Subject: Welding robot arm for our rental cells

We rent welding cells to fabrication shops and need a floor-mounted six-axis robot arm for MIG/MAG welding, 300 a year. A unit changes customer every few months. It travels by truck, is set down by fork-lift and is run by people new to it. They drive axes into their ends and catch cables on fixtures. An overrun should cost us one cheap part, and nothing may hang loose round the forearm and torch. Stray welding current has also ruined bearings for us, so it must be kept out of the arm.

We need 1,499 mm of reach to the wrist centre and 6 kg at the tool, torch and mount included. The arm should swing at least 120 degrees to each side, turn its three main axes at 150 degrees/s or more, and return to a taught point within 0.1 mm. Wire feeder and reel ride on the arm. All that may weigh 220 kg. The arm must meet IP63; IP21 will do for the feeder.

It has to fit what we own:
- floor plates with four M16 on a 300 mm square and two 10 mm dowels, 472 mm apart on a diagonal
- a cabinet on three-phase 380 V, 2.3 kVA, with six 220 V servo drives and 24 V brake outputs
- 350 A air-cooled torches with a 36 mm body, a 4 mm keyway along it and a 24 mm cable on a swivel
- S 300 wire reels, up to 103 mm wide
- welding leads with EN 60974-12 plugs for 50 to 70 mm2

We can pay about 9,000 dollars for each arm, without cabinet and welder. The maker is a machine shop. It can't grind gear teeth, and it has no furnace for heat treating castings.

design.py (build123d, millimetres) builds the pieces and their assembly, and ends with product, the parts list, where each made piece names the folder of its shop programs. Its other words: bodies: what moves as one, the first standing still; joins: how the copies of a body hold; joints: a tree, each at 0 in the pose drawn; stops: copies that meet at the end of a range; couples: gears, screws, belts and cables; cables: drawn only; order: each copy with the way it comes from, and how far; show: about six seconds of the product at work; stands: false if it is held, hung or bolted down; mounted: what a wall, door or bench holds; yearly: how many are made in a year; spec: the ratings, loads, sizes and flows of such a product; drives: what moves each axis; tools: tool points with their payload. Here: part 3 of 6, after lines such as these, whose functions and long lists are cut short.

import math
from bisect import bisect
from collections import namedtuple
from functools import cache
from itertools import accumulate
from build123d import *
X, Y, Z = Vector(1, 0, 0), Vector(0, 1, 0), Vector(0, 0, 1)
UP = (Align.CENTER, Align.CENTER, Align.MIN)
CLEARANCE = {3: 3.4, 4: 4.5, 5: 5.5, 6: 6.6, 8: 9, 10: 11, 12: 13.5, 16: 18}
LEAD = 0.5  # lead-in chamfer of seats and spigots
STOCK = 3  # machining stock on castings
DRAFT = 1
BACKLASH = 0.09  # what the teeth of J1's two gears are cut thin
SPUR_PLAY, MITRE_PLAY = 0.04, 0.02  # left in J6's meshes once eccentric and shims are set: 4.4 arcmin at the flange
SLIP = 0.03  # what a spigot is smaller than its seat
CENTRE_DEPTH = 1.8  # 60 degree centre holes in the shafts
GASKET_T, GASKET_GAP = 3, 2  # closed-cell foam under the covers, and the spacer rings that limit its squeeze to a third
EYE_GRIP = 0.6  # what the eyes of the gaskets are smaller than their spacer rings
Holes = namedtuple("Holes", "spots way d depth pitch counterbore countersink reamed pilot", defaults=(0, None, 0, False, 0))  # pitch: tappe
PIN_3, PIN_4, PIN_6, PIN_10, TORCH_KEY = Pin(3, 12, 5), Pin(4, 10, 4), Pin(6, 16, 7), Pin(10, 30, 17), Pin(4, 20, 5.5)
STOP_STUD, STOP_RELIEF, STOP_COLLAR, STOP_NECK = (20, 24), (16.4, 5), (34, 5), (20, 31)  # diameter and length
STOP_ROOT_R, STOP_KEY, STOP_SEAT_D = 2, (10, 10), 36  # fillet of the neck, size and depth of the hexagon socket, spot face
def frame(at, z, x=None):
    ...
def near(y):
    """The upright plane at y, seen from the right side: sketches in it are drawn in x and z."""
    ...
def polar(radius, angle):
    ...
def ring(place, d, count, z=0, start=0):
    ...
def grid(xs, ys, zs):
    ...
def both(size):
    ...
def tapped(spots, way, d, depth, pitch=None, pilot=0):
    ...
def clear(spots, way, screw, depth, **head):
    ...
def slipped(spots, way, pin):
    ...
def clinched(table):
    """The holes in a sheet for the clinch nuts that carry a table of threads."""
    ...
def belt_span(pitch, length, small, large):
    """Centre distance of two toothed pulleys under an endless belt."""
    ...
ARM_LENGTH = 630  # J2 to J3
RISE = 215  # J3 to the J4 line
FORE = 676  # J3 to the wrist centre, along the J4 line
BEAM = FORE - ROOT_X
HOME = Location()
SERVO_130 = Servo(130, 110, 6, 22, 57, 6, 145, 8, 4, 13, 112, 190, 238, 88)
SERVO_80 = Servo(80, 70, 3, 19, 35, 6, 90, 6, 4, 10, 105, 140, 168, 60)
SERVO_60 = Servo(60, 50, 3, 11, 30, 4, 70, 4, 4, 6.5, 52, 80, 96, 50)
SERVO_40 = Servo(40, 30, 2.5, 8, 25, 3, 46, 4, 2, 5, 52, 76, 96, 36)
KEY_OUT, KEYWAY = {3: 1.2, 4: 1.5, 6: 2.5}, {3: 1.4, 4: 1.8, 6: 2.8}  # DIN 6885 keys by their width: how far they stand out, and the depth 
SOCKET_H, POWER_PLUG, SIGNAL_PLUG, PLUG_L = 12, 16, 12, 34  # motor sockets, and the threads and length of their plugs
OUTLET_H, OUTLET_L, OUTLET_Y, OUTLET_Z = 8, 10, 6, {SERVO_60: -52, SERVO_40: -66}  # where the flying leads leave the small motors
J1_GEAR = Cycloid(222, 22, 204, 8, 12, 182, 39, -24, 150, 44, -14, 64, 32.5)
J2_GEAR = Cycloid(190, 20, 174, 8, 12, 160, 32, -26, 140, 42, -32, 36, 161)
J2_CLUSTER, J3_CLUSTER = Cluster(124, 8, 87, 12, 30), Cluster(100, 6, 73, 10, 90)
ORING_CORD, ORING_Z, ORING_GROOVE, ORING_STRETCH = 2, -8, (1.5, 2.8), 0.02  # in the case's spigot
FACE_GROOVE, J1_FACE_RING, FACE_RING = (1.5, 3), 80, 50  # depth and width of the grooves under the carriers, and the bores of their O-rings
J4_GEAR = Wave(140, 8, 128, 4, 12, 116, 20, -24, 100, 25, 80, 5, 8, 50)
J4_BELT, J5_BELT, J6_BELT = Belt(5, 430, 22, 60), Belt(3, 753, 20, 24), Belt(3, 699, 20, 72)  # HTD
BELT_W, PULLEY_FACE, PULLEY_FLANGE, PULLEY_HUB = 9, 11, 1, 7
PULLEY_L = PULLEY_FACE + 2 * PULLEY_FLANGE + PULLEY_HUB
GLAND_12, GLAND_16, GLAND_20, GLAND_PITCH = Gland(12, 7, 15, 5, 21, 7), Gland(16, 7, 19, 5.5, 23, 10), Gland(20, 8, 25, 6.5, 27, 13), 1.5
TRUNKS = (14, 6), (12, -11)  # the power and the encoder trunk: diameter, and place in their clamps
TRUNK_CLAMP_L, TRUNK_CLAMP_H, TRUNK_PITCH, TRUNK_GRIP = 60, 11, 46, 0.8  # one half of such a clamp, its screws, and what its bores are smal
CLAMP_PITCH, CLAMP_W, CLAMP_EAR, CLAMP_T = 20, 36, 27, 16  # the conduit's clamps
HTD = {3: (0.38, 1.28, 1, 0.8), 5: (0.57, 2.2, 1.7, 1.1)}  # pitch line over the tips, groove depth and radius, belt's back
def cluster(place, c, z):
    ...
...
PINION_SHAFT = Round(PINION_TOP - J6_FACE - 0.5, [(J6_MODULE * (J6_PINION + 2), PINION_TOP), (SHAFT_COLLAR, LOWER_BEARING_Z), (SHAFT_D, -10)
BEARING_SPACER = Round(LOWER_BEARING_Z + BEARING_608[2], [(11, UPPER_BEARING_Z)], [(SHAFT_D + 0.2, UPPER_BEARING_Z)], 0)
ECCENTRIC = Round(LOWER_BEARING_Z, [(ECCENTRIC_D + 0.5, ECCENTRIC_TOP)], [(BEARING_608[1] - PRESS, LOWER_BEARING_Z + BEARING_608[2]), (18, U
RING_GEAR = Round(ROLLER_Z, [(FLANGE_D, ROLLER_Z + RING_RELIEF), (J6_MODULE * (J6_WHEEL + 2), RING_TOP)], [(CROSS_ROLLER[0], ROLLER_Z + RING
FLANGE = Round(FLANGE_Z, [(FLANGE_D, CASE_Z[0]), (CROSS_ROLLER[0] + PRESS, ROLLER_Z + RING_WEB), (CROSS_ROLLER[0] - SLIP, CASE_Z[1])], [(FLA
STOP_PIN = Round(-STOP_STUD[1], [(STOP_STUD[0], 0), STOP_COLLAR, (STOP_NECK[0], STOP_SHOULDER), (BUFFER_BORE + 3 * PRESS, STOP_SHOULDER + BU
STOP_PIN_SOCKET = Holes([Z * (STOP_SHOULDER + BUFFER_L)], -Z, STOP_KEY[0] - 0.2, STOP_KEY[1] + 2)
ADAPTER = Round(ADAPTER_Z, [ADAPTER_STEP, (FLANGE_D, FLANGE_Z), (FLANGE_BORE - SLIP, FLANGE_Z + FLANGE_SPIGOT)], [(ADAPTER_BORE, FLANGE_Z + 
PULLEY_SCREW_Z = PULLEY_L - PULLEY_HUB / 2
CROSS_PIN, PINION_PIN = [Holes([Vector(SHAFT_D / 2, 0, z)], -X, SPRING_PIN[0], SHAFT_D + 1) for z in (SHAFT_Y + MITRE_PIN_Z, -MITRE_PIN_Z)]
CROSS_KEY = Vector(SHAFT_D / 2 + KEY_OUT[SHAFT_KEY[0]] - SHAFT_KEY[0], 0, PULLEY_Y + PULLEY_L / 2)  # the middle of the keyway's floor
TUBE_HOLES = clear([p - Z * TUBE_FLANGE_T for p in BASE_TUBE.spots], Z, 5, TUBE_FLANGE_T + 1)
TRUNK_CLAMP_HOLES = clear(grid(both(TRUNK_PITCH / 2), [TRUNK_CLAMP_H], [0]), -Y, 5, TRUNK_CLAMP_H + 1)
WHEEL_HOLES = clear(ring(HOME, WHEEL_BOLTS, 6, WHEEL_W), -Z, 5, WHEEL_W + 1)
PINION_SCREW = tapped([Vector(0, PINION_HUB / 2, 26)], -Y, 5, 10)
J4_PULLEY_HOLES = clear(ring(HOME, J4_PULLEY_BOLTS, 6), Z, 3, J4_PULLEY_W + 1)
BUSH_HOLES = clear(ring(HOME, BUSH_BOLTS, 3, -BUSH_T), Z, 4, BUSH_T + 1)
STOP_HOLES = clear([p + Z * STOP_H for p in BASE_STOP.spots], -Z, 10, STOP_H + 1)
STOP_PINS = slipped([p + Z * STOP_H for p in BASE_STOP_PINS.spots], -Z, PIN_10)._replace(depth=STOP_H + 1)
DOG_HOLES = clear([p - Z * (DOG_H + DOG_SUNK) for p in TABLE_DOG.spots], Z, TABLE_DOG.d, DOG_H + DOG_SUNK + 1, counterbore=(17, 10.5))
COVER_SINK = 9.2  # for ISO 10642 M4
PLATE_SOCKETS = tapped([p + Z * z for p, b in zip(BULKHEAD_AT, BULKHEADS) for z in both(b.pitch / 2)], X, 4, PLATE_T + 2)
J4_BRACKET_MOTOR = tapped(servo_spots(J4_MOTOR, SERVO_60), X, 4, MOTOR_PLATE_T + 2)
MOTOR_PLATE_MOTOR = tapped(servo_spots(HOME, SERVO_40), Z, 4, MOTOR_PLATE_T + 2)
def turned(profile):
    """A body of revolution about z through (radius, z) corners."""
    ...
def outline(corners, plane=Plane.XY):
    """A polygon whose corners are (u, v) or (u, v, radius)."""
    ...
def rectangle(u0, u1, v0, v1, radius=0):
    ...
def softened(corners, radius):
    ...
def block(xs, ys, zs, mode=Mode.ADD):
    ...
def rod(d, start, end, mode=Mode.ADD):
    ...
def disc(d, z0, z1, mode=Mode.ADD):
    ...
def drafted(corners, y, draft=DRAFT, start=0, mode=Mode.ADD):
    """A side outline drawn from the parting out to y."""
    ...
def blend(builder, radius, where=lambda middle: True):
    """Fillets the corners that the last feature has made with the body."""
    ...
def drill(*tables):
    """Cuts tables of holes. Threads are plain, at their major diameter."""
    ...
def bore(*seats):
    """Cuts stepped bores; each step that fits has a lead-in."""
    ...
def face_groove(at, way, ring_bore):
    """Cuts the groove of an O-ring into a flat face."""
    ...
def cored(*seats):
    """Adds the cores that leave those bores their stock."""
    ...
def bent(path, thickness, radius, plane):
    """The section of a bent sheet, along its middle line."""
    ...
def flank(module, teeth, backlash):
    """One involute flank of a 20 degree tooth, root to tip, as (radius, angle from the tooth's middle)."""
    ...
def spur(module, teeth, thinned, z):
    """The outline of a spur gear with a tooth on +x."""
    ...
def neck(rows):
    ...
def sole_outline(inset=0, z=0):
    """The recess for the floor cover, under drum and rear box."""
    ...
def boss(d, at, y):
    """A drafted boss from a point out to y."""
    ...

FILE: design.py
def arm_outline(inset, y):
    """Two hubs joined by hollow flanks."""
    low, high = ARM_FLANK_R + ARM_J2_R, ARM_FLANK_R + ARM_J3_R
    waist_z = (low ** 2 - high ** 2 + ARM_LENGTH ** 2) / (2 * ARM_LENGTH)
    centre, top = Vector(math.sqrt(low ** 2 - waist_z ** 2), waist_z), Vector(0, ARM_LENGTH)
    a, b, waist = centre * ((ARM_J2_R - inset) / low), top + (centre - top) * ((ARM_J3_R - inset) / high), centre - X * (ARM_FLANK_R + inset)
    left = lambda p: (-p.X, p.Y)
    with BuildSketch() as sketch:
        with BuildLine():
            ThreePointArc(left(a), (0, inset - ARM_J2_R), a)
            ThreePointArc(a, waist, b)
            ThreePointArc(b, (0, ARM_LENGTH + ARM_J3_R - inset), left(b))
            ThreePointArc(left(b), left(waist), left(a))
        make_face()
    return near(y) * sketch.sketch


def arm_body(wall):
    """The arm's outside, or with a wall the room in it: drafted sides, a bevel, and a flat front."""
    side, bevel = ARM_BACK_Y - ARM_CREASE_Y, ARM_CREASE_Y - ARM_FRONT_Y
    lean = math.tan(math.radians(DRAFT))
    with BuildPart() as arm:
        extrude(arm_outline(wall - lean * (side - wall), ARM_BACK_Y - wall), amount=side - wall, taper=DRAFT)
        extrude(arm_outline(wall, ARM_CREASE_Y), amount=bevel - wall, taper=math.degrees(math.atan(ARM_BEVEL / bevel)))
        fillet(arm.edges().group_by(Axis.Y)[0], ARM_FRONT_R - wall)
        fillet(arm.edges().filter_by(GeomType.CIRCLE).filter_by_position(Axis.Y, ARM_CREASE_Y - 0.1, ARM_CREASE_Y + 0.1), ARM_CREASE_R - wall)
        if wall:
            fillet(arm.edges().group_by(Axis.Y)[-1], 6)
    return arm.part


def at_lug(corners, way, face, radius=3):
    return [(*polar(r, face + way * angle), radius) for r, angle in corners]


@cache
def lower_arm_outside():
    with BuildPart() as arm:
        add(arm_body(0))
        ends = [(ARM_RAMPS[0][0], -ARM_J2_R - 10), (ARM_BACK_Y, -ARM_J2_R - 10), (ARM_BACK_Y, ARM_LENGTH + ARM_J3_R + 10), (ARM_RAMPS[3][0], ARM_LENGTH + ARM_J3_R + 10)]
        past = lambda a, b: (b[0] + (b[0] - a[0]) / 10, b[1] + (b[1] - a[1]) / 10)
        extrude(outline([*ends, (*ARM_RAMPS[3], 40), past(ARM_RAMPS[3], ARM_RAMPS[2]), past(ARM_RAMPS[0], ARM_RAMPS[1]), (*ARM_RAMPS[0], 60)], Plane.YZ), amount=2 * ARM_J2_R, both=True, mode=Mode.INTERSECT)
        for lug in LUG_FACES:
            with BuildPart() as ramp:
                drafted(at_lug(ARM_LUG, *lug), ARM_BACK_Y - ARM_LUG_H, 2, ARM_BACK_Y)
                fillet(ramp.edges().group_by(Axis.Y)[0], 2)
            blend(arm, ARM_LUG_BLEND, lambda p: p.Y < ARM_BACK_Y - 1)
            with BuildPart() as tooth:
                rod(3 * ARM_J2_R, (0, ARM_BACK_Y, 0), (0, ARM_BACK_Y - 1, 0))
                drafted(at_lug(ARM_TOOTH, *lug, 7), ARM_BACK_Y + ARM_TOOTH_H, 2, ARM_BACK_Y)
                fillet(tooth.faces().filter_by(Axis.Y).sort_by(Axis.Y)[1].inner_wires()[0].edges(), ARM_TOOTH_BLEND)
                drafted(at_lug(ARM_LUG, *lug), ARM_BACK_Y + ARM_TOOTH_H, 2, ARM_BACK_Y, Mode.INTERSECT)
    return arm.part


@cache
def lower_arm_rooms():
    with BuildPart() as rooms:
        add(arm_body(ARM_WALL))
        for half in ARM_MOUTHS:
            extrude(outline(half + [(-x, *rest) for x, *rest in half[::-1]], near(ARM_CREASE_Y)), amount=ARM_CREASE_Y - ARM_FRONT_Y + 1)
        for hub, floor, d in ((0, ARM_J2_FLOOR, ARM_J2_RECESS), (ARM_LENGTH, ARM_J3_FLOOR, ARM_J3_RECESS)):
            with Locations(frame((0, ARM_BACK_Y, hub), -Y)):
                Cone(d / 2 + 16, d / 2 + 6, ARM_BACK_Y - floor + STOCK, align=UP, mode=Mode.SUBTRACT)
        for lug in LUG_FACES:
            extrude(outline(at_lug(ARM_WEB, *lug), near(ARM_BACK_Y)), amount=ARM_WEB_H, mode=Mode.SUBTRACT)
        for bottom, top, high in ARM_BOSS:
            extrude(outline(rectangle(*both(ARM_BOSS_W / 2), ARM_LENGTH + bottom, ARM_LENGTH + top, 5), near(ARM_BACK_Y)), amount=high, mode=Mode.SUBTRACT)
    return rooms.part

def make_lower_arm():
    with BuildPart() as arm:
        add(lower_arm_outside())
        add(lower_arm_rooms(), mode=Mode.SUBTRACT)
        bore(*ARM_SEATS, *ARM_RECESSES, ARM_STOP_SEAT)
        for face in ARM_FACES:
            face_groove(face, -Y, FACE_RING)
        drill(ARM_J2_SMALL, ARM_J2_LARGE, ARM_J3_SMALL, ARM_J3_LARGE, ARM_CLAMPS, ARM_DRAINS, ARM_STOP, ARM_CLIPS, *ARM_GREASE, *ARM_PINS, *ARM_ZEROS)
    return arm.part


@cache
def elbow_outside():
    grow = -BOX_Y * math.tan(math.radians(DRAFT))
    with BuildPart() as elbow:
        rod(J4_DRUM_D, (J4_DRUM_X[0], 0, RISE), (J4_DRUM_X[1] + STOCK, 0, RISE))
        fillet(elbow.edges().filter_by(GeomType.CIRCLE).sort_by(Axis.X)[0], J4_DRUM_EDGE)
        for y in both(TOP_PAD[2] / 2):
            drafted(rectangle(*TOP_PAD[:2], RISE + 60, TOP_PAD[3], 4), y, 3)
        add(neck(NECK_ROWS))
        with BuildPart() as drum:  # round J3, with its stop lugs
            with Locations(frame((0, 0, 0), -Y)):
                Cone(J3_DRUM_D / 2 + 1, J3_DRUM_D / 2 - 1, STOCK - DRUM_Y, align=UP)
            for turn, arc in LUGS:
                drafted([(*polar(r, turn + a), 4) for r, a in ((J3_DRUM_D / 2 - 8, -arc * 0.7), (LUG_R + 2, -arc / 2), (LUG_R + 4, 0), (LUG_R + 2, arc / 2), (J3_DRUM_D / 2 - 8, arc * 0.7))], DRUM_Y + 2)
                blend(drum, 5, lambda p: DRUM_Y + 3 < p.Y < -1)
            boss(ZERO_BOSS_D, ELBOW_ZEROS[0].spots[0] - Y * DRUM_Y, DRUM_Y - STOCK)
        with BuildSketch(near(0)):
            add(outline(ELBOW_BOX))
            offset(amount=grow)
        extrude(amount=STOCK - BOX_Y, taper=DRAFT)
        for corners, sides in ((WEB, WEB_Y), (TONGUE, TONGUE_Y)):
            for y in sides:
                drafted(softened(corners, 6), y, 2)
        x, z, long, high, face = GLAND_PAD
        drafted(rectangle(x - long / 2, x + long / 2, z - high / 2, z + high / 2, 10), face, 5, face - 10)
        split(bisect_by=Plane.YZ.offset(J4_DRUM_X[1] + STOCK), keep=Keep.BOTTOM)
    return elbow.part


@cache
def elbow_rooms():
    w = ELBOW_WALL
    with BuildPart() as rooms:
        rod(J4_DRUM_D - 2 * w - 2, (ELBOW_ROOM_X[0], 0, RISE), (ELBOW_ROOM_X[1], 0, RISE))
        fillet(rooms.edges().filter_by(GeomType.CIRCLE), 5)
        add(neck(NECK_ROOM))
        with BuildSketch(near(-w - 1)):
            add(outline(ELBOW_BOX))
            offset(amount=-w)
        extrude(amount=STOCK + 2 - BOX_Y - w - 1)
        for x, z in ELBOW_SCREWS:
            rod(14, (x, BOX_Y - 10, z), (x, BOX_Y + 16, z), Mode.SUBTRACT)
        for ledge in LEDGES:
            extrude(outline(rectangle(*ledge), near(LEDGE_Y + LEDGE_T)), amount=LEDGE_T, mode=Mode.SUBTRACT)
        rod(BUSH_D + 0.5, (J4_DRUM_X[0] - 2, 0, RISE), (ELBOW_ROOM_X[0] + 1, 0, RISE))
        cored(J3_SEAT, J3_MOTOR_SEAT, J4_SEAT)
        rod(J3_MOTOR_SEAT.steps[0].cored, (0, 0, 0), (0, 30, 0))
        rod(J3_ROOM[0], J3.position, (0, J3_ROOM[1], 0))
        rod(J3_SEAL[0] + 5, J3.position, J3_MOTOR.position)
    return rooms.part


def make_elbow():
    with BuildPart() as elbow:
        add(elbow_outside())
        add(elbow_rooms(), mode=Mode.SUBTRACT)
        split(bisect_by=Plane.YZ.offset(J4_DRUM_X[1]), keep=Keep.BOTTOM)
        split(bisect_by=near(BOX_Y), keep=Keep.BOTTOM)
        rod(J3_DRUM_D + 12, (0, DRUM_Y, 0), (0, DRUM_Y - STOCK - 1, 0), Mode.SUBTRACT)
        extrude(outline(rectangle(*J4_POCKET, POCKET_R), near(J4_FOOT_Y)), amount=STOCK, mode=Mode.SUBTRACT)
        bore(J3_SEAT, J3_MOTOR_SEAT, J4_SEAT)
        rod(ELBOW_ENTRIES[1].d, SUPPLY_END - X * STOCK, SUPPLY_END + X * ELBOW_ENTRIES[1].depth, Mode.SUBTRACT)
        drill(ELBOW_J3, ELBOW_J3_MOTOR, ELBOW_J4, ELBOW_COVER, ELBOW_FOOT, ELBOW_BUSH, ELBOW_TONGUE, ELBOW_EYE, ELBOW_GLANDS, ELBOW_BOX_SCREWS, ELBOW_ENTRIES[0], ELBOW_EARTH, ELBOW_FIXTURE, ELBOW_GREASE,
              ELBOW_J3_PIN, ELBOW_J4_PIN, *ELBOW_ZEROS)
    return elbow.part


@cache
def beam_outline():
    with BuildSketch() as beam:
        add(outline(BEAM_OUTLINE))
        with Locations((BEAM, 0)):
            Circle(BEAM_END_R)
        fillet(beam.vertices().filter_by_position(Axis.X, BEAM - BEAM_END_R, BEAM), 25)
    return beam.sketch


@cache
def beam_block():
    """Both beams and what lies between them, drafted from the middle."""
    with BuildPart() as beams:
        with BuildSketch(near(0)):
            add(beam_outline())
            offset(amount=BEAM_OUT * math.tan(math.radians(DRAFT)))
        extrude(amount=BEAM_OUT + STOCK, taper=DRAFT)
        mirror(about=Plane.XZ)
    return beams.part


@cache
def forearm_outside():
    (x0, z0), (x1, z1) = ROOT_SLANT
    with BuildPart() as root:
        rod(J4_DRUM_D, (-STOCK, 0, 0), (x1, 0, 0))
    with BuildPart() as arm:
        add(beam_block())
        gap = [(x0, z0), (x1, z1), (MOTOR_BOX_X, z1, 4), (MOTOR_BOX_X, 120), (FORE, 120), (FORE, z0)]
        with BuildPart(mode=Mode.PRIVATE) as drum:
            add(root.part)
            extrude(outline([(x0 - 10 * (x1 - x0) / (z1 - z0), z0 - 10), (x1, z1), (x1 + 10, z1), (x1 + 10, z0 - 10)], near(0)), amount=BEAM_OUT, both=True, mode=Mode.SUBTRACT)
        extrude(outline(gap, near(0)), amount=BEAM_IN, both=True, mode=Mode.SUBTRACT)
        add(drum.part)
        blend(arm, 4)
        rod(J5_BOSS_D, (BEAM, -BEAM_IN - 1, 0), (BEAM, J5_BOSS_Y, 0))
        blend(arm, 4)
    return arm.part


def motor_field(x, size, radius):
    return rectangle(x + size[0], x + size[1], WRIST_MOTOR_Z - size[2] / 2, WRIST_MOTOR_Z + size[2] / 2, radius)


@cache
def forearm_rooms():
    with BuildPart() as rooms:
        rod(TUNNEL_D, (ROOT_T, 0, 0), (ROOT_SLANT[1][0] + 5, 0, 0))
        split(bisect_by=Plane.XY.offset(TUNNEL_ROOF), keep=Keep.BOTTOM)
        motors = [(ROOT_T, TUNNEL_ROOF + TUNNEL_ROOF_T, 4), (MOTOR_BOX_X - BEAM_WALL, TUNNEL_ROOF + TUNNEL_ROOF_T, 4), (MOTOR_BOX_X - BEAM_WALL, 96, 4), (ROOT_T, 96, 20)]
        extrude(outline(motors, near(0)), amount=BEAM_IN, both=True)
        with BuildSketch(*[Plane(p - Z) for p in LEAD_SLOTS]):
            RectangleRounded(*LEAD_SLOT)
        extrude(amount=TUNNEL_ROOF_T + 2)
        with BuildSketch() as pocket:
            add(beam_outline())
            offset(amount=-BEAM_WALL, kind=Kind.INTERSECTION)
            with Locations(*BEAM_SCREWS):
                Circle(6, mode=Mode.SUBTRACT)
        for side, x in ((-1, J5_MOTOR_X), (1, J6_MOTOR_X)):
            extrude(near(side * (BEAM_WEB + 1)) * pocket.sketch, amount=BEAM_OUT + STOCK + 1 - BEAM_WEB, dir=side * Y)
            extrude(outline(motor_field(x, MOTOR_WINDOW, 4), near(side * (BEAM_IN - 1))), amount=BEAM_WALL + 3, dir=side * Y)
            extrude(outline(rectangle(*PLUG_WINDOWS[side], 8), near(side * (BEAM_IN - 1))), amount=BEAM_WALL + 3, dir=side * Y)
        rod(SUPPORT_BOSS_D, (BEAM, BEAM_IN, 0), SUPPORT_SEAT.at, Mode.SUBTRACT)
        rod(SUPPORT_SEAT.steps[1].cored, (BEAM, BEAM_IN - 1, 0), (BEAM, BEAM_OUT, 0))
        cored(ROOT_SEAT, J5_SEAT)
    return rooms.part


def make_forearm():
    with BuildPart() as arm:
        add(forearm_outside())
        add(forearm_rooms(), mode=Mode.SUBTRACT)
        block((0, FORE), both(BEAM_OUT), both(RISE), Mode.INTERSECT)
        for side, x in ((-1, J5_MOTOR_X), (1, J6_MOTOR_X)):
            extrude(outline(motor_field(x, MOTOR_SEAT, MOTOR_SEAT_R), near(side * BEAM_WEB)), amount=2, dir=side * Y, mode=Mode.SUBTRACT)
        bore(ROOT_SEAT, J5_SEAT, SUPPORT_SEAT)
        drill(FOREARM_ROOT, *FOREARM_COVERS, *FOREARM_PLATES, FOREARM_JUNCTIONS, FOREARM_J5, FOREARM_J4_PIN, FOREARM_J5_PIN, *FOREARM_ZEROS, *FOREARM_FIXTURE)
    return arm.part


@cache
def wrist_outside():
    low, lean = CASE_Z[0] - STOCK, math.tan(math.radians(DRAFT))
    with BuildPart() as wrist:
        with BuildSketch(Plane.XY.offset(low)):
            RectangleRounded(CASE[0] + 0.5, CASE[1] + 0.5, CASE_R)
        extrude(amount=CASE_Z[1] - low, taper=DRAFT)
        fillet(wrist.faces().sort_by(Axis.Z)[-1].edges(), 6)
        with BuildPart():  # the wide ear, round the J5 reducer
            with BuildSketch(near(NEAR_EAR_Y[1])):
                Circle(NEAR_EAR_R)
                touch = polar(NEAR_EAR_R, 2)
                Polygon((-touch[0] - 2.5, CASE_Z[1] - 6), (touch[0] + 2.5, CASE_Z[1] - 6), touch, (-touch[0], touch[1]), align=None)
            extrude(amount=50)
            extrude(outline([(NEAR_EAR_Y[0] - 4, CASE_Z[1] - 6), (0, CASE_Z[1] - 6), (0, NEAR_EAR_R + 1), (NEAR_EAR_Y[0] - 2, NEAR_EAR_R + 1)], Plane.YZ), amount=CASE[0], both=True, mode=Mode.INTERSECT)
            with BuildSketch(Plane.XY.offset(low)):
                RectangleRounded(*CASE, CASE_R)
            extrude(amount=NEAR_EAR_R + 1 - low, taper=DRAFT, mode=Mode.INTERSECT)
        with BuildPart():  # the narrow ear, round the mitre gears
            top = FAR_EAR_Z + STOCK
            grow = (top - low) * lean
            extrude(outline([(-FAR_EAR_W / 2 - grow, low), (FAR_EAR_W / 2 + grow, low), (FAR_EAR_W / 2, top, 10), (-FAR_EAR_W / 2, top, 10)], near(FAR_EAR_Y[0])), amount=-60)
            extrude(outline([(0, low), (FAR_EAR_Y[1] + 2 + grow, low), (FAR_EAR_Y[1] + 2, top + 1), (0, top + 1)], Plane.YZ), amount=CASE[0], both=True, mode=Mode.INTERSECT)
    return wrist.part


@cache
def wrist_rooms():
    with BuildPart() as rooms:
        cored(WRIST_BOTTOM, WRIST_NEAR)
    return rooms.part


def make_wrist():
    with BuildPart() as wrist:
        add(wrist_outside())
        add(wrist_rooms(), mode=Mode.SUBTRACT)
        split(bisect_by=Plane.XY.offset(CASE_Z[0]))
        split(bisect_by=near(FAR_EAR_Y[1]))
        block(both(CASE[0]), (0, CASE[1]), (FAR_EAR_Z, FAR_EAR_Z + STOCK + 1), Mode.SUBTRACT)
        block(both(CASE[0]), (-CASE[1], NEAR_EAR_Y[0]), (CASE_Z[1] + 1, NEAR_EAR_R + 1), Mode.SUBTRACT)
        bore(WRIST_BOTTOM, WRIST_PINION, WRIST_TOP, WRIST_FAR, WRIST_NEAR)
        drill(WRIST_LOCK, WRIST_ROLLER, WRIST_CAP, WRIST_J5, WRIST_ACCESS, WRIST_PIN, WRIST_TRUNNION, *WRIST_ZEROS, *WRIST_GREASE)
    return wrist.part


# ================================================================ sheet pieces
def punched(*tables):
    """Adds the clearance holes for tables of tapped holes to a sketch that is drawn in x and z."""
    for h in tables:
        with Locations(*[(p.X, p.Z) for p in h.spots]):
            Circle(CLEARANCE[h.d] / 2, mode=Mode.SUBTRACT)


def gasket(shape, rim, place=HOME, table=None):
    """A foam frame along a cover's edge, at its free thickness, with an eye at each screw that grips its spacer. One side is self-adhesive."""
    spots = [tuple(Plane(place).to_local_coords(p))[:2] for p in table.spots] if table else []
    with BuildSketch() as opening:
        add(shape)
        offset(amount=-rim, kind=Kind.INTERSECTION)
        for spot in spots:
            with Locations(spot):
                Circle(table.d + 3.5, mode=Mode.SUBTRACT)
    with BuildPart() as foam:
        with BuildSketch():
            add(shape)
            offset(amount=-0.5, kind=Kind.INTERSECTION)
            add(opening.sketch, mode=Mode.SUBTRACT)
            for spot in spots:
                with Locations(spot):
                    Circle(table.d - EYE_GRIP / 2, mode=Mode.SUBTRACT)
        extrude(amount=GASKET_T)
    return foam.part


def plate_outline():
    return outline(rectangle(*both(PLATE_W / 2), *PLATE_Z, 4))


def lid_outline():
    return outline(rectangle(TROUGH_X[0], LID_END, TROUGH_Y[0], TROUGH_Y[1] - 0.5, 3))


def socket_outline():
    return Pos(SOCKET_AT) * outline(rectangle(*both(SOCKET_PLATE[0] / 2), *both(SOCKET_PLATE[1] / 2), 2))


def make_plate_gasket():
    return gasket(plate_outline(), 18, Plane.YZ.location, BASE_PLATE)


def make_floor_gasket():
    return gasket(sole_outline(1), 12, HOME, BASE_FLOOR)


def make_battery_gasket():
    return gasket(outline(rectangle(*both(BATTERY_SIZE[0] / 2 + 2), *both(BATTERY_SIZE[1] / 2 + 2), 3)), 6)


def make_side_gasket():
    return gasket(outline(softened(SIDE_BOX, 5)), TABLE_WALL, Plane.XZ.location, TABLE_SIDE)


def make_lid_gasket():
    return gasket(lid_outline(), LID_LIP - 1, HOME, TABLE_LID)


def make_socket_gasket():
    return gasket(socket_outline(), 12, Plane.XZ.location, TABLE_SOCKET)


def make_elbow_gasket():
    return gasket(outline(ELBOW_BOX), ELBOW_WALL, Plane.XZ.location, ELBOW_COVER)


def make_forearm_gasket():
    return gasket(beam_outline(), BEAM_WALL, Plane.XZ.location, FOREARM_COVERS[0])


def wiper(leads=()):
    """It is slit with a knife to go round its cables, and the slits are not drawn"""
    with BuildPart() as foam:
        with BuildSketch():
            Circle((SLEEVE_BORE + WIPER_GRIP) / 2)
            for d, u, v in [(TORCH_CABLE_D, 0, 0), *leads]:
                with Locations((u, v)):
                    Circle(d / 2, mode=Mode.SUBTRACT)
        extrude(amount=WIPER_T)
    return foam.part


def make_rear_wiper():
    return wiper()


def make_front_wiper():
    return wiper(WRIST_LEADS.values())


def make_connector_plate():
    with BuildPart() as plate:
        with BuildSketch(Plane.YZ.offset(TAIL_X - GASKET_GAP)):
            add(plate_outline())
            with Locations(*[(p.Y, p.Z) for p in BASE_PLATE.spots]):
                Circle(CLEARANCE[BASE_PLATE.d] / 2, mode=Mode.SUBTRACT)
            for p, b in zip(BULKHEAD_AT, BULKHEADS):
                with Locations((p.Y, p.Z)):
                    RectangleRounded(b.wide, b.high, 2, mode=Mode.SUBTRACT)
        extrude(amount=-PLATE_T)
        drill(PLATE_SOCKETS)
    return plate.part


def make_floor_cover():
    with BuildPart() as cover:
        with BuildSketch(Plane.XY.offset(SOLE_Z[0])):
            add(sole_outline(1))
            with Locations(*[(p.X, p.Y) for p in BASE_FLOOR.spots]):
                Circle(CLEARANCE[BASE_FLOOR.d] / 2, mode=Mode.SUBTRACT)
        extrude(amount=-LID_T)
    return cover.part


def tray(xs, ys, height, t, r, lip=0):
    """A sheet folded up on four sides from z = 0; two sides may end in a lip."""
    (x0, x1), (y0, y1), half, top = xs, ys, t / 2, height - t / 2
    sides = [(y0 + lip, top), (y0 + half, top), (y0 + half, half), (y1 - half, half), (y1 - half, top), (y1 - lip, top)] if lip else [(y0 + half, height), (y0 + half, half), (y1 - half, half), (y1 - half, height)]
    with BuildPart() as part:
        extrude(bent(sides, t, r, Plane.YZ.offset(x0 + r + t)), amount=x1 - x0 - 2 * (r + t), dir=X)
        extrude(bent([(x0 + half, height), (x0 + half, half), (x1 - half, half), (x1 - half, height)], t, r, near(y0 + r + t)), amount=y1 - y0 - 2 * (r + t), dir=Y)
    return part.part


def make_battery_cover():
    with BuildPart() as cover:  # sealant closes the reliefs at its corners, and is not drawn
        add(tray(both(BATTERY_SIZE[0] / 2), both(BATTERY_SIZE[1] / 2), BATTERY_SIZE[2], BATTERY_T, BATTERY_T))
        with Locations(*[(0, p.Y) for p in BASE_COVER.spots]):
            Hole(CLEARANCE[BASE_COVER.d] / 2)
    return cover.part


def make_side_cover():
    with BuildPart() as cover:
        with BuildSketch(near(SIDE_Y)):
            add(outline(softened(SIDE_BOX, 5)))
            punched(TABLE_SIDE)
        extrude(amount=LID_T)
        drill(clinched(SIDE_BLANK))
    return cover.part


def make_trough_lid():
    with BuildPart() as lid:
        with BuildSketch(Plane.XY.offset(TROUGH_Z[1])):
            add(lid_outline())
            with Locations(*[(p.X, p.Y) for p in TABLE_LID.spots]):
                Circle(CLEARANCE[TABLE_LID.d] / 2, mode=Mode.SUBTRACT)
            with Locations((WELD_GLAND_AT.X, WELD_GLAND_AT.Y)):
                Circle(GLAND_20.d / 2 + 0.25, mode=Mode.SUBTRACT)
        extrude(amount=LID_T)
    return lid.part


def make_socket_plate():
    with BuildPart() as plate:
        with BuildSketch(near(TROUGH_Y[0])):
            add(socket_outline())
            with Locations(SOCKET_AT):
                RectangleRounded(*SOCKET_WINDOW, 1, mode=Mode.SUBTRACT)
            punched(TABLE_SOCKET, WELD_SOCKET_SCREWS)
        extrude(amount=LID_T)
    return plate.part


def make_spool_bracket():
    x0, x1, z0, z1 = BRACKET_FOOT
    hub, slope = Vector(SPOOL_X, SPOOL_Z), math.tan(math.radians(BRACKET_SLANT))
    upper, lower = [hub + Vector(polar(BRACKET_R, way * 90 - BRACKET_SLANT)) for way in (1, -1)]
    with BuildPart() as bracket:
        with BuildSketch(near(TROUGH_Y[1])):
            add(outline([(lower.X, lower.Y), (lower.X + (lower.Y - z0) / slope, z0, 12), (x1, z0, 4), (x1, z1, 4), (upper.X + (upper.Y - z1) / slope, z1, 4), (upper.X, upper.Y)]))
            with Locations(hub):
                Circle(BRACKET_R)
                Circle(3, mode=Mode.SUBTRACT)
                with PolarLocations(0, 3, 60):
                    SlotArc(Edge.make_circle(BRACKET_SLOTS / 2, start_angle=-BRACKET_SLOT_ARC / 2, end_angle=BRACKET_SLOT_ARC / 2), CLEARANCE[6], mode=Mode.SUBTRACT)
            punched(TABLE_BRACKET)
        extrude(amount=-BRACKET_T)
    return bracket.part


def make_feeder_stay():
    top = STAY[0][1] - STAY_T / 2
    with BuildPart() as stay:
        extrude(bent([(STAY_T / 2, STAY[2][1]), (STAY_T / 2, top), (STAY_FLANGE, top)], STAY_T, STAY_R, Plane.YZ.offset(STAY[0][0])), amount=STAY[-1][0] - STAY[0][0], dir=X)
        extrude(outline(STAY, near(0)), amount=STAY_FLANGE, dir=Y, mode=Mode.INTERSECT)
        drill(clear([Vector(p.X, 0, p.Z) for p in ELBOW_TONGUE.spots], Y, 8, STAY_T + 1), clear(STAY_SPOTS, -Z, 6, STAY_T + 1))
    return stay.part

def make_feeder_shelf():
    y, top = (SHELF_W - SHELF_T) / 2, SHELF_Z[1] - SHELF_T / 2
    with BuildPart() as shelf:
        extrude(bent([(-y, SHELF_Z[0]), (-y, top), (y, top), (y, SHELF_Z[0])], SHELF_T, SHELF_T, Plane.YZ.offset(SHELF_X[0])), amount=SHELF_X[1] - SHELF_X[0], dir=X)
        drill(clear(POST_SPOTS, -Z, 6, SHELF_T + 1), clinched(SHELF_STAYS))
    return shelf.part


def make_feeder_case():
    through = FEEDER_T + 1
    with BuildPart() as case:
        with Locations(near(FEEDER_W / 2)):
            add(tray(FEEDER_X, FEEDER_Z, FEEDER_W - FEEDER_T, FEEDER_T, FEEDER_R, FEEDER_LIP))
        drill(clear(DRIVE_SPOTS, Y, 5, through), clear(VALVE_SPOTS, Y, 4, through), *map(clinched, (FEEDER_POSTS, FEEDER_HINGES, FEEDER_SOCKETS, FEEDER_CURRENT)))
        drill(Holes([CURRENT_SOCKET_AT], -Y, CURRENT_SOCKET[0] + 0.5, through))
        for x, at, d in ((FEEDER_X[1], TORCH_SOCKET_AT, TORCH_SOCKET[0] + 0.5), (FEEDER_X[1], SUPPLY_SOCKET_AT, SUPPLY_SOCKET[0] + 0.5), (FEEDER_X[0], TORCH_SOCKET_AT, GLAND_16.d + 0.5)):
            rod(d, (x - through, at.Y, at.Z), (x + through, at.Y, at.Z), Mode.SUBTRACT)
    return case.part


def make_feeder_door():
    with BuildPart() as door:
        with BuildSketch(near(FEEDER_T - FEEDER_W / 2)):
            add(outline(rectangle(*FEEDER_X, *FEEDER_Z, 3)))
            with Locations(*[(p.X, p.Z) for p in PULL_AT]):
                RectangleRounded(*PULL, 2, mode=Mode.SUBTRACT)
            with Locations(*[(LOUVRE_X, z) for z in LOUVRE_Z]):
                SlotOverall(*LOUVRE, mode=Mode.SUBTRACT)
        extrude(amount=FEEDER_T)
        drill(clinched(DOOR_HINGES))
    return door.part


def make_j4_motor_bracket():
    t, half = MOTOR_PLATE_T, SERVO_60.size / 2 + 1
    with BuildPart() as bracket:
        path = [(J4_FOOT[0], J4_FOOT_Y - t / 2), (J4_MOTOR_X + t / 2, J4_FOOT_Y - t / 2), (J4_MOTOR_X + t / 2, J4_MOTOR_Y - half)]
        extrude(bent(path, t, t, Plane.XY.offset(J4_FOOT[1])), amount=J4_FOOT[2] - J4_FOOT[1], dir=Z)
        rod(SERVO_60.spigot + 0.2, J4_MOTOR.position - X, J4_MOTOR.position + X * (t + 1), Mode.SUBTRACT)
        with BuildSketch(near(J4_FOOT_Y)):
            with Locations(*[(p.X, p.Z) for p in ELBOW_FOOT.spots]):
                SlotCenterToCenter(2 * J4_SLIDE, CLEARANCE[ELBOW_FOOT.d], rotation=90)
        extrude(amount=t, mode=Mode.SUBTRACT)
        drill(J4_BRACKET_MOTOR)
    return bracket.part


def make_motor_plate():
    with BuildPart() as plate:
        with BuildSketch():
            add(outline(rectangle(*MOTOR_PLATE[:2], *both(MOTOR_PLATE[2] / 2), MOTOR_SEAT_R - 1)))
            Circle(SERVO_40.spigot / 2 + 0.1, mode=Mode.SUBTRACT)
            with Locations(*[p + X * (TENSION - SLACKEN) / 2 for p in MOTOR_PLATE_SPOTS]):
                SlotCenterToCenter(SLACKEN + TENSION, CLEARANCE[4], mode=Mode.SUBTRACT)
        extrude(amount=MOTOR_PLATE_T)
        drill(MOTOR_PLATE_MOTOR)
    return plate.part


def pressure_plate(d, c, notch=None):
    with BuildPart() as plate:
        with BuildSketch():
            Circle(d / 2 - 1)
            if notch:
                with PolarLocations(0, 3, c.start + 60):
                    add(notch, mode=Mode.SUBTRACT)
            with Locations((OUTLET_X, 0)):
                Circle(CLEARANCE[GREASE_D] / 2, mode=Mode.SUBTRACT)
            for spots, screw in zip(cluster(HOME, c, 0), (c.screw, c.large)):
                with Locations(*spots):
                    Circle(CLEARANCE[screw] / 2, mode=Mode.SUBTRACT)
        extrude(amount=PRESSURE_T)
    return plate.part


def make_j2_pressure_plate():
    apex, arc, corner = PRESSURE_NOTCH
    return pressure_plate(ARM_J2_RECESS, J2_CLUSTER, outline([(apex, 0, corner), polar(ARM_J2_RECESS / 2, -arc), (ARM_J2_RECESS, 0), polar(ARM_J2_RECESS / 2, arc)]))


def make_j3_pressure_plate():
    return pressure_plate(ARM_J3_RECESS, J3_CLUSTER)


# ================================================================ milled pieces
def stop_outline():
    slope = math.tan(math.radians(STOP_ANGLE))
    return outline([(x, side * x * slope, 2) for side in (-1, 1) for x in STOP_X[::side]], Plane.XY.offset(TAIL_PAD_Z))


def make_stop_block():
    with BuildPart() as stop:
        extrude(stop_outline(), amount=STOP_H)
        drill(STOP_HOLES, STOP_PINS, *STOP_BUFFERS)
    return stop.part


def dog_outline():
    return outline(rectangle(*DOG_X, *both(DOG_W / 2), DOG_R), Plane.XY.offset(TABLE_Z[0] - DOG_H))


def dog_pocket():
    gap = 0.05
    return outline(rectangle(DOG_X[0] - gap, DOG_X[1] + gap, *both(DOG_W / 2 + gap), DOG_R), Plane.XY.offset(TABLE_Z[0]))


def make_stop_dog():
    with BuildPart() as dog:
        extrude(dog_outline(), amount=DOG_H + DOG_SUNK)
        drill(DOG_HOLES)
    return dog.part


def make_fork_tube():
    (wide, high), middle = FORK_TUBE, sum(LUG_Z) / 2
    with BuildPart() as tube:
        for inset, mode in ((0, Mode.ADD), (FORK_TUBE_T, Mode.SUBTRACT)):
            extrude(outline(rectangle(LUG_Y + inset, LUG_Y + wide - inset, middle - high / 2 + inset, middle + high / 2 - inset, FORK_TUBE_R), Plane.YZ.offset(-FORK_TUBE_L / 2)), amount=FORK_TUBE_L, mode=mode)
        drill(FORK_HOLES, FORK_ACCESS)
    return tube.part


def clamp_outline():
    return outline([(-CLAMP_W / 2, 0, 2), (CLAMP_EAR, 0, 2), (CLAMP_EAR, CLAMP_L, 2), (-CLAMP_W / 2, CLAMP_L, 14)])


def make_conduit_clamp():
    with BuildPart() as clamp:
        extrude(clamp_outline(), amount=CLAMP_T)
        block((0, CLAMP_EAR), [CLAMP_EYE + y for y in both(CLAMP_SLIT / 2)], (0, CLAMP_T), Mode.SUBTRACT)
        drill(CLAMP_BORE, CLAMP_SCREWS, CLAMP_THREAD, CLAMP_PINCH)
    return clamp.part


def trunk_clamp_outline():
    with BuildSketch() as half:
        add(outline(rectangle(*both(TRUNK_CLAMP_L / 2), 0, TRUNK_CLAMP_H, 1)))
        for d, across in TRUNKS:
            with Locations((across, 0)):
                Circle((d - TRUNK_GRIP) / 2, mode=Mode.SUBTRACT)
    return half.sketch


def make_trunk_clamp():
    with BuildPart() as half:
        extrude(trunk_clamp_outline(), amount=CLAMP_T / 2, both=True)
        drill(TRUNK_CLAMP_HOLES)
    return half.part


def guide_outline():
    radius, across = LINER_AT.X / LINER_WAY.X, Z.cross(GUIDE_WAY) * GUIDE_W / 2
    outer, inner = GUIDE_WAY * GUIDE_L + across, GUIDE_WAY * GUIDE_L - across
    with BuildSketch(Plane.XY.offset(-GUIDE_W / 2)) as guide:
        add(outline([(-10, inner.Y), (inner.X, inner.Y, 2), (outer.X, outer.Y, 2), (12, GUIDE_TAIL, 4), (-10, GUIDE_TAIL)]))
        with Locations((-radius, 0)):
            Circle(radius + 0.1, mode=Mode.SUBTRACT)
    return guide.sketch


def make_wire_guide():
    with BuildPart() as guide:
        extrude(guide_outline(), amount=GUIDE_W, dir=Z)
        drill(GUIDE_GLAND, *GUIDE_SCREWS)
    return guide.part


def cover_holes(table):
    return clear([p - table.way * COVER_T for p in table.spots], table.way, table.d, COVER_T + 1, countersink=COVER_SINK)


def cover(sketch, table):
    with BuildPart() as part:
        extrude(near(table.spots[0].Y) * sketch, amount=COVER_T, dir=-table.way)
        fillet(part.faces().sort_by(Axis((0, 0, 0), table.way))[0].edges(), COVER_EDGE)
        drill(cover_holes(table))
    return part.part


def make_elbow_cover():
    return cover(outline(ELBOW_BOX), ELBOW_COVER)


def make_right_forearm_cover():
    return cover(beam_outline(), FOREARM_COVERS[0])


def make_left_forearm_cover():
    with BuildPart() as left:
        mirror(make_right_forearm_cover(), about=Plane.XZ)
    return left.part


def cap_outline():
    return outline(rectangle(*both(CASE[0] / 2), *both(CASE[1] / 2), CASE_R), Plane.XY.offset(CASE_Z[0] - CAP_T))


def make_wrist_cap():
    with BuildPart() as cap:
        extrude(cap_outline(), amount=CAP_T)
        fillet(cap.edges().group_by(Axis.Z)[0], COVER_EDGE)
        bore(CAP_SEAT)
        drill(CAP_HOLES)
    return cap.part


def make_torch_holder():
    with BuildPart() as holder:
        extrude(outline(HOLDER, near(0)), amount=HOLDER_W / 2, both=True)
        drill(HOLDER_TOP, HOLDER_BACK, HOLDER_PINS, HOLDER_KEYS, HOLDER_STRAP)
    return holder.part


def collar_outline():
    return outline([(x, y, 10 if k in (4, 7) else 3) for k, (x, y) in enumerate(COLLAR)], Plane.XY.offset(COLLAR_Z[0]))


def make_torch_collar():
    with BuildPart() as collar:
        extrude(collar_outline(), amount=COLLAR_Z[1] - COLLAR_Z[0])
        bore(COLLAR_SEAT)
        block((COLLAR[5][0], 0), both(COLLAR_SLIT / 2), COLLAR_Z, Mode.SUBTRACT)
        drill(COLLAR_THREADS, COLLAR_PINCH, COLLAR_BACK, COLLAR_KEYS)
    return collar.part


# ================================================================ turned pieces
def wall(r, inside=False):
    """The corners of one side of a turned piece, every outer edge chamfered."""
    steps, way, z, points = r.inside if inside else r.outside, -1 if inside else 1, r.start, []
    for k, (d, end) in enumerate(steps):
        low, high = (r.edge and (not 0 <= n < len(steps) or way * (d - steps[n][0]) > 2 * r.edge) for n in (k - 1, k + 1))
        points += [(d / 2 - way * r.edge, z), (d / 2, z + r.edge)] if low else [(d / 2, z)]
        points += [(d / 2, end - r.edge), (d / 2 - way * r.edge, end)] if high else [(d / 2, end)]
        z = end
    return points or [(0, r.start), (0, r.outside[-1][1])]


def round_piece(r, *holes, gear=None):
    with BuildPart() as part:
        with BuildSketch(Plane.XZ):
            Polygon(*wall(r), *wall(r, inside=True)[::-1], align=None)
        revolve(axis=Axis.Z)
        if gear:
            extrude(spur(*gear, r.start), amount=r.outside[-1][1] - r.start, dir=Z, mode=Mode.INTERSECT)
        if not r.inside:
            with Locations(frame((0, 0, r.outside[-1][1]), -Z)):
                Cone(CENTRE_DEPTH * math.tan(math.radians(30)), 0, CENTRE_DEPTH, align=UP, mode=Mode.SUBTRACT)
        drill(*holes)
    return part.part


def make_cable_tube():
    return round_piece(TUBE, TUBE_HOLES)


def make_centre_gear():
    return round_piece(WHEEL, WHEEL_HOLES, gear=(J1_MODULE, J1_WHEEL, BACKLASH))


def make_j1_pinion():
    with BuildPart() as pinion:
        add(round_piece(PINION, PINION_SCREW, gear=(J1_MODULE, J1_PINION, BACKLASH)))
        block((0, SERVO_80.shaft / 2 + KEYWAY[SERVO_80.key]), both(SERVO_80.key / 2), (0, PINION_L), Mode.SUBTRACT)
    return pinion.part


def groove(pitch, teeth):
    """One groove of an HTD pulley, on +x."""
    over, depth, radius, _ = HTD[pitch]
    bottom = teeth * pitch / math.tau - over - depth
    with BuildSketch() as way:
        with Locations((bottom + 2 * depth, 0)):
            SlotOverall(4 * depth, 2 * radius)
    return way.sketch


def make_j4_pulley():
    way = groove(J4_BELT.pitch, J4_BELT.large)
    with BuildPart() as pulley:
        add(round_piece(J4_PULLEY, J4_PULLEY_HOLES))
        with BuildSketch():
            with PolarLocations(0, J4_BELT.large):
                add(way)
        extrude(amount=J4_PULLEY_W, mode=Mode.SUBTRACT)
    return pulley.part


def make_j4_sleeve():
    return round_piece(SLEEVE)


def make_cable_bush():
    return round_piece(BUSH, BUSH_HOLES)


def make_feeder_post():
    return round_piece(POST)


def make_spool_spacer():
    return round_piece(SPACER, SPACER_HOLES)


def make_stop_pin():
    end = STOP_PIN_SOCKET.spots[0].Z
    with BuildPart() as pin:
        add(round_piece(STOP_PIN, STOP_PIN_SOCKET))
        fillet(pin.edges().filter_by(GeomType.CIRCLE).filter_by_position(Axis.Z, STOP_COLLAR[1] - 0.1, STOP_COLLAR[1] + 0.1).sort_by(SortBy.RADIUS)[0], STOP_ROOT_R)
        revolve(outline(rectangle(STOP_RELIEF[0] / 2, STOP_STUD[0], -STOP_RELIEF[1], 0), Plane.XZ), Axis.Z, mode=Mode.SUBTRACT)
        hexagon(STOP_KEY[0], end - STOP_KEY[1], end, Mode.SUBTRACT)
    return pin.part


def make_trunnion():
    return round_piece(TRUNNION, TRUNNION_SCREWS)


def make_cross_shaft():
    with BuildPart() as shaft:
        add(round_piece(CROSS_SHAFT, CROSS_PIN))
        with BuildSketch(frame(CROSS_KEY, X, Z)):
            SlotOverall(*SHAFT_KEY[::-1])
        extrude(amount=SHAFT_KEY[0], mode=Mode.SUBTRACT)
    return shaft.part


def make_pinion_shaft():
    return round_piece(PINION_SHAFT, PINION_PIN, gear=(J6_MODULE, J6_PINION, SPUR_PLAY / 2))


def make_eccentric_sleeve():
    width, depth = ECCENTRIC_SLOT
    with BuildPart() as sleeve:
        add(round_piece(ECCENTRIC))
        rod(ECCENTRIC_D - SLIP / 2, (THROW, 0, ECCENTRIC.start), (THROW, 0, ECCENTRIC_TOP), Mode.INTERSECT)
        block(both(ECCENTRIC_D), both(width / 2), (ECCENTRIC_TOP - depth, ECCENTRIC_TOP), Mode.SUBTRACT)
    return sleeve.part


def make_bearing_spacer():
    return round_piece(BEARING_SPACER)


def make_ring_gear():
    return round_piece(RING_GEAR, RING_SCREWS, gear=(J6_MODULE, J6_WHEEL, SPUR_PLAY / 2))


def make_tool_flange():
    return round_piece(FLANGE, FLANGE_SCREWS, FLANGE_TOOL, FLANGE_DOWEL)


def make_torch_adapter():
    return round_piece(ADAPTER, ADAPTER_SCREWS, ADAPTER_STRAP, ADAPTER_HOLDER, ADAPTER_DOWEL, ADAPTER_PINS, ADAPTER_ZERO)


# ================================================================ formed piece and board
def dish(inset, height):
    """The spool housing's outside, or its inside, from the floor up to a height."""
    lean = math.tan(math.radians(SHELL_DRAFT))
    rim = lambda z: SHELL_D / 2 - inset - (SHELL_H - z) * lean
    with BuildPart() as part:
        revolve(outline([(0, inset), (rim(inset), inset, SHELL_EDGE - inset), (rim(height), height), (0, height)], Plane.XZ), Axis.Z)
    return part.part


def make_spool_shell():
    with BuildPart() as shell:
        add(dish(0, SHELL_H))
        add(Pos(0, 0, SHELL_FLOOR - SHELL_T) * dish(SHELL_T, SHELL_H + 1), mode=Mode.SUBTRACT)
        drill(*SHELL_HOLES)
    return shell.part


def make_battery_board():
    with BuildPart() as board:
        with BuildSketch():
            Rectangle(*BOARD)
            with GridLocations(*BOARD_HOLES, 2, 2):
                Circle(BOARD_HOLE_D / 2, mode=Mode.SUBTRACT)
            with Locations(*grid(both(CELL_X), [CELL_Y], [0])), Locations(*CELL_PEGS):
                Circle(CELL_PEG_D / 2, mode=Mode.SUBTRACT)
        extrude(amount=BOARD_T)
    return board.part


# ================================================================ bought drives
def blind(*tables):
    """Cuts the tapped holes of a bought piece."""
    for h in tables:
        for p in h.spots:
            rod(h.d, p, p + Vector(h.way) * h.depth, Mode.SUBTRACT)


def shaft_key(d, width, z0, z1):
    block((0, d / 2 + KEY_OUT[width]), both(width / 2 - SLIP / 2), (z0, z1))


def has_sockets(s):
    return s not in OUTLET_Z


def servo_sockets(s):
    """The power socket on the stator and the signal socket on the encoder."""
    spots = (s.size / 2 + SOCKET_H, 22 - s.stator), (s.cap / 2 + SOCKET_H, -(s.brake + s.encoder) / 2)
    return [tapped([Vector(x, 0, z)], -X, d, 9, 1) for (x, z), d in zip(spots, (POWER_PLUG, SIGNAL_PLUG))]


def servo_end(s):
    return tapped([Vector(0, 0, s.reach)], -Z, 6 if s.shaft > 20 else 5, 16)


def socket(table):
    rod(table.d + 6, table.spots[0] - X * (SOCKET_H + 3), table.spots[0])
    blind(table)


def servo_body(s, z0, z1):
    """A length of the motor's square body, fluted at the corners for its screws."""
    with BuildPart() as body:
        with BuildSketch(Plane.XY.offset(z0)):
            Rectangle(s.size, s.size)
            with PolarLocations(s.bolts / 2 + s.size / 4, 4, 45):
                RectangleRounded(s.size / 2 + 2 * s.screw + 1, 2 * s.screw + 2, s.screw, mode=Mode.SUBTRACT)
        extrude(amount=z1 - z0)
    return body.part


def make_servo_stator(s):
    with BuildPart() as stator:
        with BuildSketch():
            RectangleRounded(s.size, s.size, s.size / 8 if has_sockets(s) else 2)
            with Locations(*servo_spots(HOME, s)):
                Circle(CLEARANCE[s.screw] / 2, mode=Mode.SUBTRACT)
        extrude(amount=-s.flange)
        add(servo_body(s, -s.stator, -s.flange))
        add(turned([(0, 0), (s.spigot / 2 - SLIP / 2, 0), (s.spigot / 2 - SLIP / 2, s.pilot - LEAD), (s.spigot / 2 - LEAD, s.pilot), (0, s.pilot)]))
        if has_sockets(s):
            socket(servo_sockets(s)[0])
        disc(s.size / 2 + 1, 6 - s.stator, -s.flange - 3, Mode.SUBTRACT)
        disc(s.shaft + 0.1, -s.stator, s.pilot, Mode.SUBTRACT)
    return stator.part


def make_servo_rotor(s):
    with BuildPart() as rotor:
        disc(s.shaft, -s.brake - 8, s.reach)
        chamfer(rotor.edges().sort_by(Axis.Z)[-1], LEAD)
        disc(s.size / 2, 6.5 - s.stator, -s.flange - 3.5)  # magnets
        disc(s.size * 0.6, -s.stator - 8, -s.stator - 5)  # brake disc
        disc(s.cap * 0.6, -s.brake - 8, -s.brake - 7)  # code disc
        shaft_key(s.shaft, s.key, s.pilot + 6, s.reach - 3)
        if has_sockets(s):
            blind(servo_end(s))
    return rotor.part


def make_servo_brake(s):
    with BuildPart() as brake:
        if s is SERVO_130:
            disc(s.size * 0.8, -s.brake, -s.stator)
        else:
            add(servo_body(s, -s.brake, -s.stator))
        if not has_sockets(s):
            block((s.size / 2, s.size / 2 + OUTLET_H), both(2 * OUTLET_Y - 2), (OUTLET_Z[s] - OUTLET_L, OUTLET_Z[s]))
        disc(s.size * 0.6 + 1, -s.stator - 8.3, -s.stator - 4.7, Mode.SUBTRACT)
        disc(s.shaft + 0.1, -s.brake, -s.stator, Mode.SUBTRACT)
    return brake.part


def make_servo_encoder(s):
    with BuildPart() as encoder:
        with BuildSketch(Plane.XY.offset(-s.brake)):
            RectangleRounded(s.cap, s.cap, s.cap / 8 if has_sockets(s) else s.cap / 2 - 1)
        extrude(amount=s.brake - s.encoder)
        chamfer(encoder.edges().group_by(Axis.Z)[0], s.cap / 20)
        if has_sockets(s):
            socket(servo_sockets(s)[1])
        disc(s.cap * 0.6 + 2, -s.brake - 10, -s.brake, Mode.SUBTRACT)
    return encoder.part

def make_motor_plug(d):
    with BuildPart() as plug:
        disc(d, -8, 0)
        with BuildSketch():
            RegularPolygon(d / 2 + 3.5, 12)
        extrude(amount=12)
        add(turned([(0, 12), (d / 2 + 1.5, 12), (d / 2 + 1.5, PLUG_L - 10), (d / 2 - 2, PLUG_L), (0, PLUG_L)]))
    return plug.part


def cycloid_threads(g):
    if g is J1_GEAR:
        return [tapped(ring(HOME, J1_OUT_BOLTS, len(J1_OUT.spots), g.output), -Z, J1_OUT.d, J1_OUT.depth)]
    c = J2_CLUSTER if g is J2_GEAR else J3_CLUSTER
    return [tapped(spots, -Z, d, 2 * d + 2) for spots, d in zip(cluster(HOME, c, g.output), (c.screw, c.large))]


def make_cycloid_case(g):
    r, inner = (g.case - SLIP) / 2, g.carrier / 2 + 0.1
    with BuildPart() as case:
        add(turned([(inner, g.rear), (r - 1, g.rear), (r, g.rear + 1), (r, 0), (g.flange / 2, 0), (g.flange / 2, g.thick), (r, g.thick), (r, g.front - 1), (r - 1, g.front), (inner, g.front),
                    (inner, 12), (inner - 6, 12), (inner - 6, -8), (inner, -8)]))
        revolve(outline(rectangle(g.case / 2 - ORING_GROOVE[0], g.case, ORING_Z - ORING_GROOVE[1] / 2, ORING_Z + ORING_GROOVE[1] / 2), Plane.XZ), Axis.Z, mode=Mode.SUBTRACT)
        if g is J1_GEAR:  # the shield that carries the input sleeve
            revolve(outline(rectangle(g.bore / 2, inner + 1, g.rear, g.rear + 3), Plane.XZ), Axis.Z)
        with PolarLocations(g.bolts / 2, g.screws, 15):
            Cylinder(CLEARANCE[g.screw] / 2, g.thick, align=UP, mode=Mode.SUBTRACT)
        blind(slipped(case_pin(HOME, g), Z, PIN_6))
    return case.part


def make_cycloid_carrier(g):
    r = (g.carrier - SLIP) / 2
    with BuildPart() as carrier:
        add(turned([(g.bore / 2, g.back), (r, g.back), (r, -8.1), (r - 6, -8.1), (r - 6, 12.1), (r, 12.1), (r, g.output - LEAD), (r - LEAD, g.output), (g.bore / 2, g.output)]))
        blind(*cycloid_threads(g), slipped(output_pin(HOME, g, g.output), -Z, PIN_6))
    return carrier.part


def make_face_ring(ring_bore):
    with BuildPart() as seal:
        Torus((ring_bore + ORING_CORD) / 2, ORING_CORD / 2)
    return seal.part


def make_o_ring(g):
    return make_face_ring(g.case - 2 * ORING_GROOVE[0])


def make_j1_input():
    seat = J1_SEAT_Z - WHEEL_Z
    with BuildPart() as sleeve:
        disc(J1_GEAR.bore - 0.2, J1_GEAR.rear - 0.2, 30)
        disc(WHEEL_BOLTS + 10, J1_GEAR.rear + 3.2, J1_GEAR.back - 0.2)
        disc(WHEEL_BOLTS + 10, seat, J1_GEAR.rear - 0.2)
        disc(WHEEL_BORE - SLIP, seat - 8, seat)
        Hole(TUBE_D / 2 + 1.5)
        blind(J1_INPUT_SCREWS)
    return sleeve.part


def make_input_gear(g, s, seal, motor_face):
    start, shaft_end = motor_face + s.pilot + 1.5, motor_face + s.reach
    with BuildPart() as gear:
        disc(seal[0], start, INPUT_END[g])
        chamfer(gear.edges().filter_by(GeomType.CIRCLE), LEAD)
        disc(s.shaft, start, shaft_end, Mode.SUBTRACT)
        block((0, s.shaft / 2 + KEYWAY[s.key]), both(s.key / 2), (start, shaft_end), Mode.SUBTRACT)
        Hole(CLEARANCE[servo_end(s).d] / 2)
    return gear.part


def wave_threads(g):
    return tapped(output_spots(HOME, g, g.output), -Z, g.out_screw, 2 * g.out_screw + 2)


def make_wave_housing(g):
    with BuildPart() as housing:
        disc(g.case - SLIP, g.rear, g.front)
        chamfer(housing.edges().filter_by(GeomType.CIRCLE), 0.8)
        disc(g.flange, 0, g.thick)
        with PolarLocations(g.bolts / 2, g.screws, 180 / g.screws):
            Cylinder(CLEARANCE[g.screw] / 2, g.thick, align=UP, mode=Mode.SUBTRACT)
        blind(slipped(case_pin(HOME, g), Z, PIN_4)._replace(depth=g.thick))
        disc(g.disc + 0.2, g.output - 16.1, g.front, Mode.SUBTRACT)
        disc(0.8 * g.disc + 0.4, g.rear + 4, g.front, Mode.SUBTRACT)
        Hole((J4_BORE + 8 if g is J4_GEAR else SHAFT_D) / 2 + 0.05)
    return housing.part


def make_wave_output(g):
    with BuildPart() as output:
        disc(g.disc - SLIP, g.output - 16, g.output)
        chamfer(output.edges().filter_by(GeomType.CIRCLE), LEAD)
        blind(wave_threads(g), slipped(output_pin(HOME, g, g.output), -Z, PIN_4))
        if g is J4_GEAR:
            disc(SLEEVE_COLLAR + 0.4, g.output - SLEEVE_COLLAR_T, g.output, Mode.SUBTRACT)
            Hole(J4_BORE / 2)
    return output.part


def make_wave_generator(g):
    with BuildPart() as generator:
        disc(0.8 * g.disc, g.rear + 4.2, g.output - 16.5)
        if g is J4_GEAR:
            disc(J4_BORE + 8, J4_INPUT_Z, 0)
            disc(J4_PULLEY_BOLTS + 8, J4_INPUT_Z, g.rear - 0.2)
            disc(J4_PULLEY_BORE - SLIP, J4_INPUT_Z - 2, J4_INPUT_Z)
            Hole(J4_BORE / 2)
            blind(J4_INPUT_SCREWS)
        else:
            end = -PULLEY_Y - PULLEY_L - J5.position.Y
            disc(SHAFT_D, end, 1)
            shaft_key(SHAFT_D, SHAFT_KEY[0], end + 2, end + 2 + SHAFT_KEY[1])
    return generator.part


def hub_screw(shaft=SHAFT_D):
    """The set screw that holds a keyed pulley along its shaft."""
    return tapped([Vector(0, shaft / 2 + 5, PULLEY_SCREW_Z)], -Y, 4, 6)


def make_pulley(pitch, teeth, shaft=SHAFT_D, key=SHAFT_KEY[0]):
    tips, way = teeth * pitch / math.pi - 2 * HTD[pitch][0], groove(pitch, teeth)
    with BuildPart() as pulley:
        with BuildSketch(Plane.XY.offset(PULLEY_FLANGE)):
            Circle(tips / 2)
            with PolarLocations(0, teeth):
                add(way, mode=Mode.SUBTRACT)
        extrude(amount=PULLEY_FACE)
        for z in (0, PULLEY_FLANGE + PULLEY_FACE):
            disc(round(tips) + 4, z, z + PULLEY_FLANGE)
        disc(shaft + 10, PULLEY_L - PULLEY_HUB, PULLEY_L)
        Hole(shaft / 2)
        block((0, shaft / 2 + KEYWAY[key]), both(key / 2), (0, PULLEY_L), Mode.SUBTRACT)
        blind(hub_screw(shaft))
    return pulley.part


def belt_run(b):
    """Pitch radii, centre distance, slant and length of the free runs, and where along the loop the first tooth lies."""
    r1, r2, span = b.small * b.pitch / math.tau, b.large * b.pitch / math.tau, belt_span(*b)
    slant = math.asin((r1 - r2) / span)
    run = span * math.cos(slant)
    return r1, r2, span, slant, run, (run + r2 * (math.pi / 2 - slant - math.pi)) % b.pitch


def make_belt(b):
    r1, r2, span, slant, run, first = belt_run(b)
    land, depth, radius, back = HTD[b.pitch]

    def spot(s, h):
        s %= b.length
        for centre, r, turn, start in ((span, r2, math.pi - 2 * slant, math.pi / 2 - slant), (0, r1, math.pi + 2 * slant, slant - math.pi / 2)):
            t = start - max(s - run, 0) / r
            if s < run + r * turn or not centre:
                before = max(run - s, 0)
                return centre + (r + h) * math.cos(t) - before * math.sin(t), (r + h) * math.sin(t) + before * math.cos(t)
            s -= run + r * turn

    tooth = [(-0.85 * radius, -land), (-0.45 * radius, -land - 0.85 * depth), (0.45 * radius, -land - 0.85 * depth), (0.85 * radius, -land)]
    ends = [spot(s, back) for s in (0, run)]
    with BuildPart() as belt:
        with BuildSketch():
            with BuildLine():
                for way in (1, -1):
                    Line(*[(x, way * y) for x, y in ends])
                for (x, y), tip in zip(ends, (-r1 - back, span + r2 + back)):
                    ThreePointArc((x, y), (tip, 0), (x, -y))
            make_face()
            Polygon(*[spot(first + k * b.pitch + u, h) for k in range(b.length // b.pitch) for u, h in tooth][::-1], align=None, mode=Mode.SUBTRACT)
        extrude(amount=BELT_W / 2, both=True)
    return belt.part


def belt_places(b, small, large, axis):
    """The belt, and the middles of its two pulleys, turned so that their grooves take its teeth."""
    r1, _, span, slant, _, first = belt_run(b)
    belt = frame(small, axis, (Vector(large) - Vector(small)).normalized())
    return belt, belt * Rot(0, 0, math.degrees(math.pi / 2 - slant - first / r1)), belt * Pos(span, 0, 0) * Rot(0, 0, 180)


def make_mitre_gear():
    """Its apex is the origin, and its hub lies below."""
    r, lean = MITRE_MODULE * MITRE_TEETH / 2, math.sqrt(0.5)
    cone, toe = r / lean, 1 - MITRE_FACE * lean / r
    side = [(radius * math.cos(a) - cone, radius * math.sin(a)) for radius, a in flank(MITRE_MODULE, MITRE_TEETH / lean, MITRE_PLAY / 2)]
    side = [(side[0][0] - 0.4, side[0][1])] + side
    heel = [Vector(r + h * lean, way * s, h * lean - r) for way in (1, -1) for h, s in side[::way]]
    root = (r - 1.25 * MITRE_MODULE * lean, -r - 1.25 * MITRE_MODULE * lean)
    tooth = Solid.make_loft([Wire.make_polygon([p * k for p in heel]) for k in (0.995, toe + 0.005)])
    with BuildPart() as gear:
        add(turned([(SHAFT_D / 2, SHIM_T - MITRE_BACK), (MITRE_HUB / 2, SHIM_T - MITRE_BACK), (MITRE_HUB / 2, root[1] - 2), root,
                    (root[0] * toe, root[1] * toe), (SHAFT_D / 2, root[1] * toe)]))
        with PolarLocations(0, MITRE_TEETH, 90 / MITRE_TEETH):
            add(tooth)
        rod(SPRING_PIN[0], (-MITRE_HUB, 0, -MITRE_PIN_Z), (MITRE_HUB, 0, -MITRE_PIN_Z), Mode.SUBTRACT)
    return gear.part
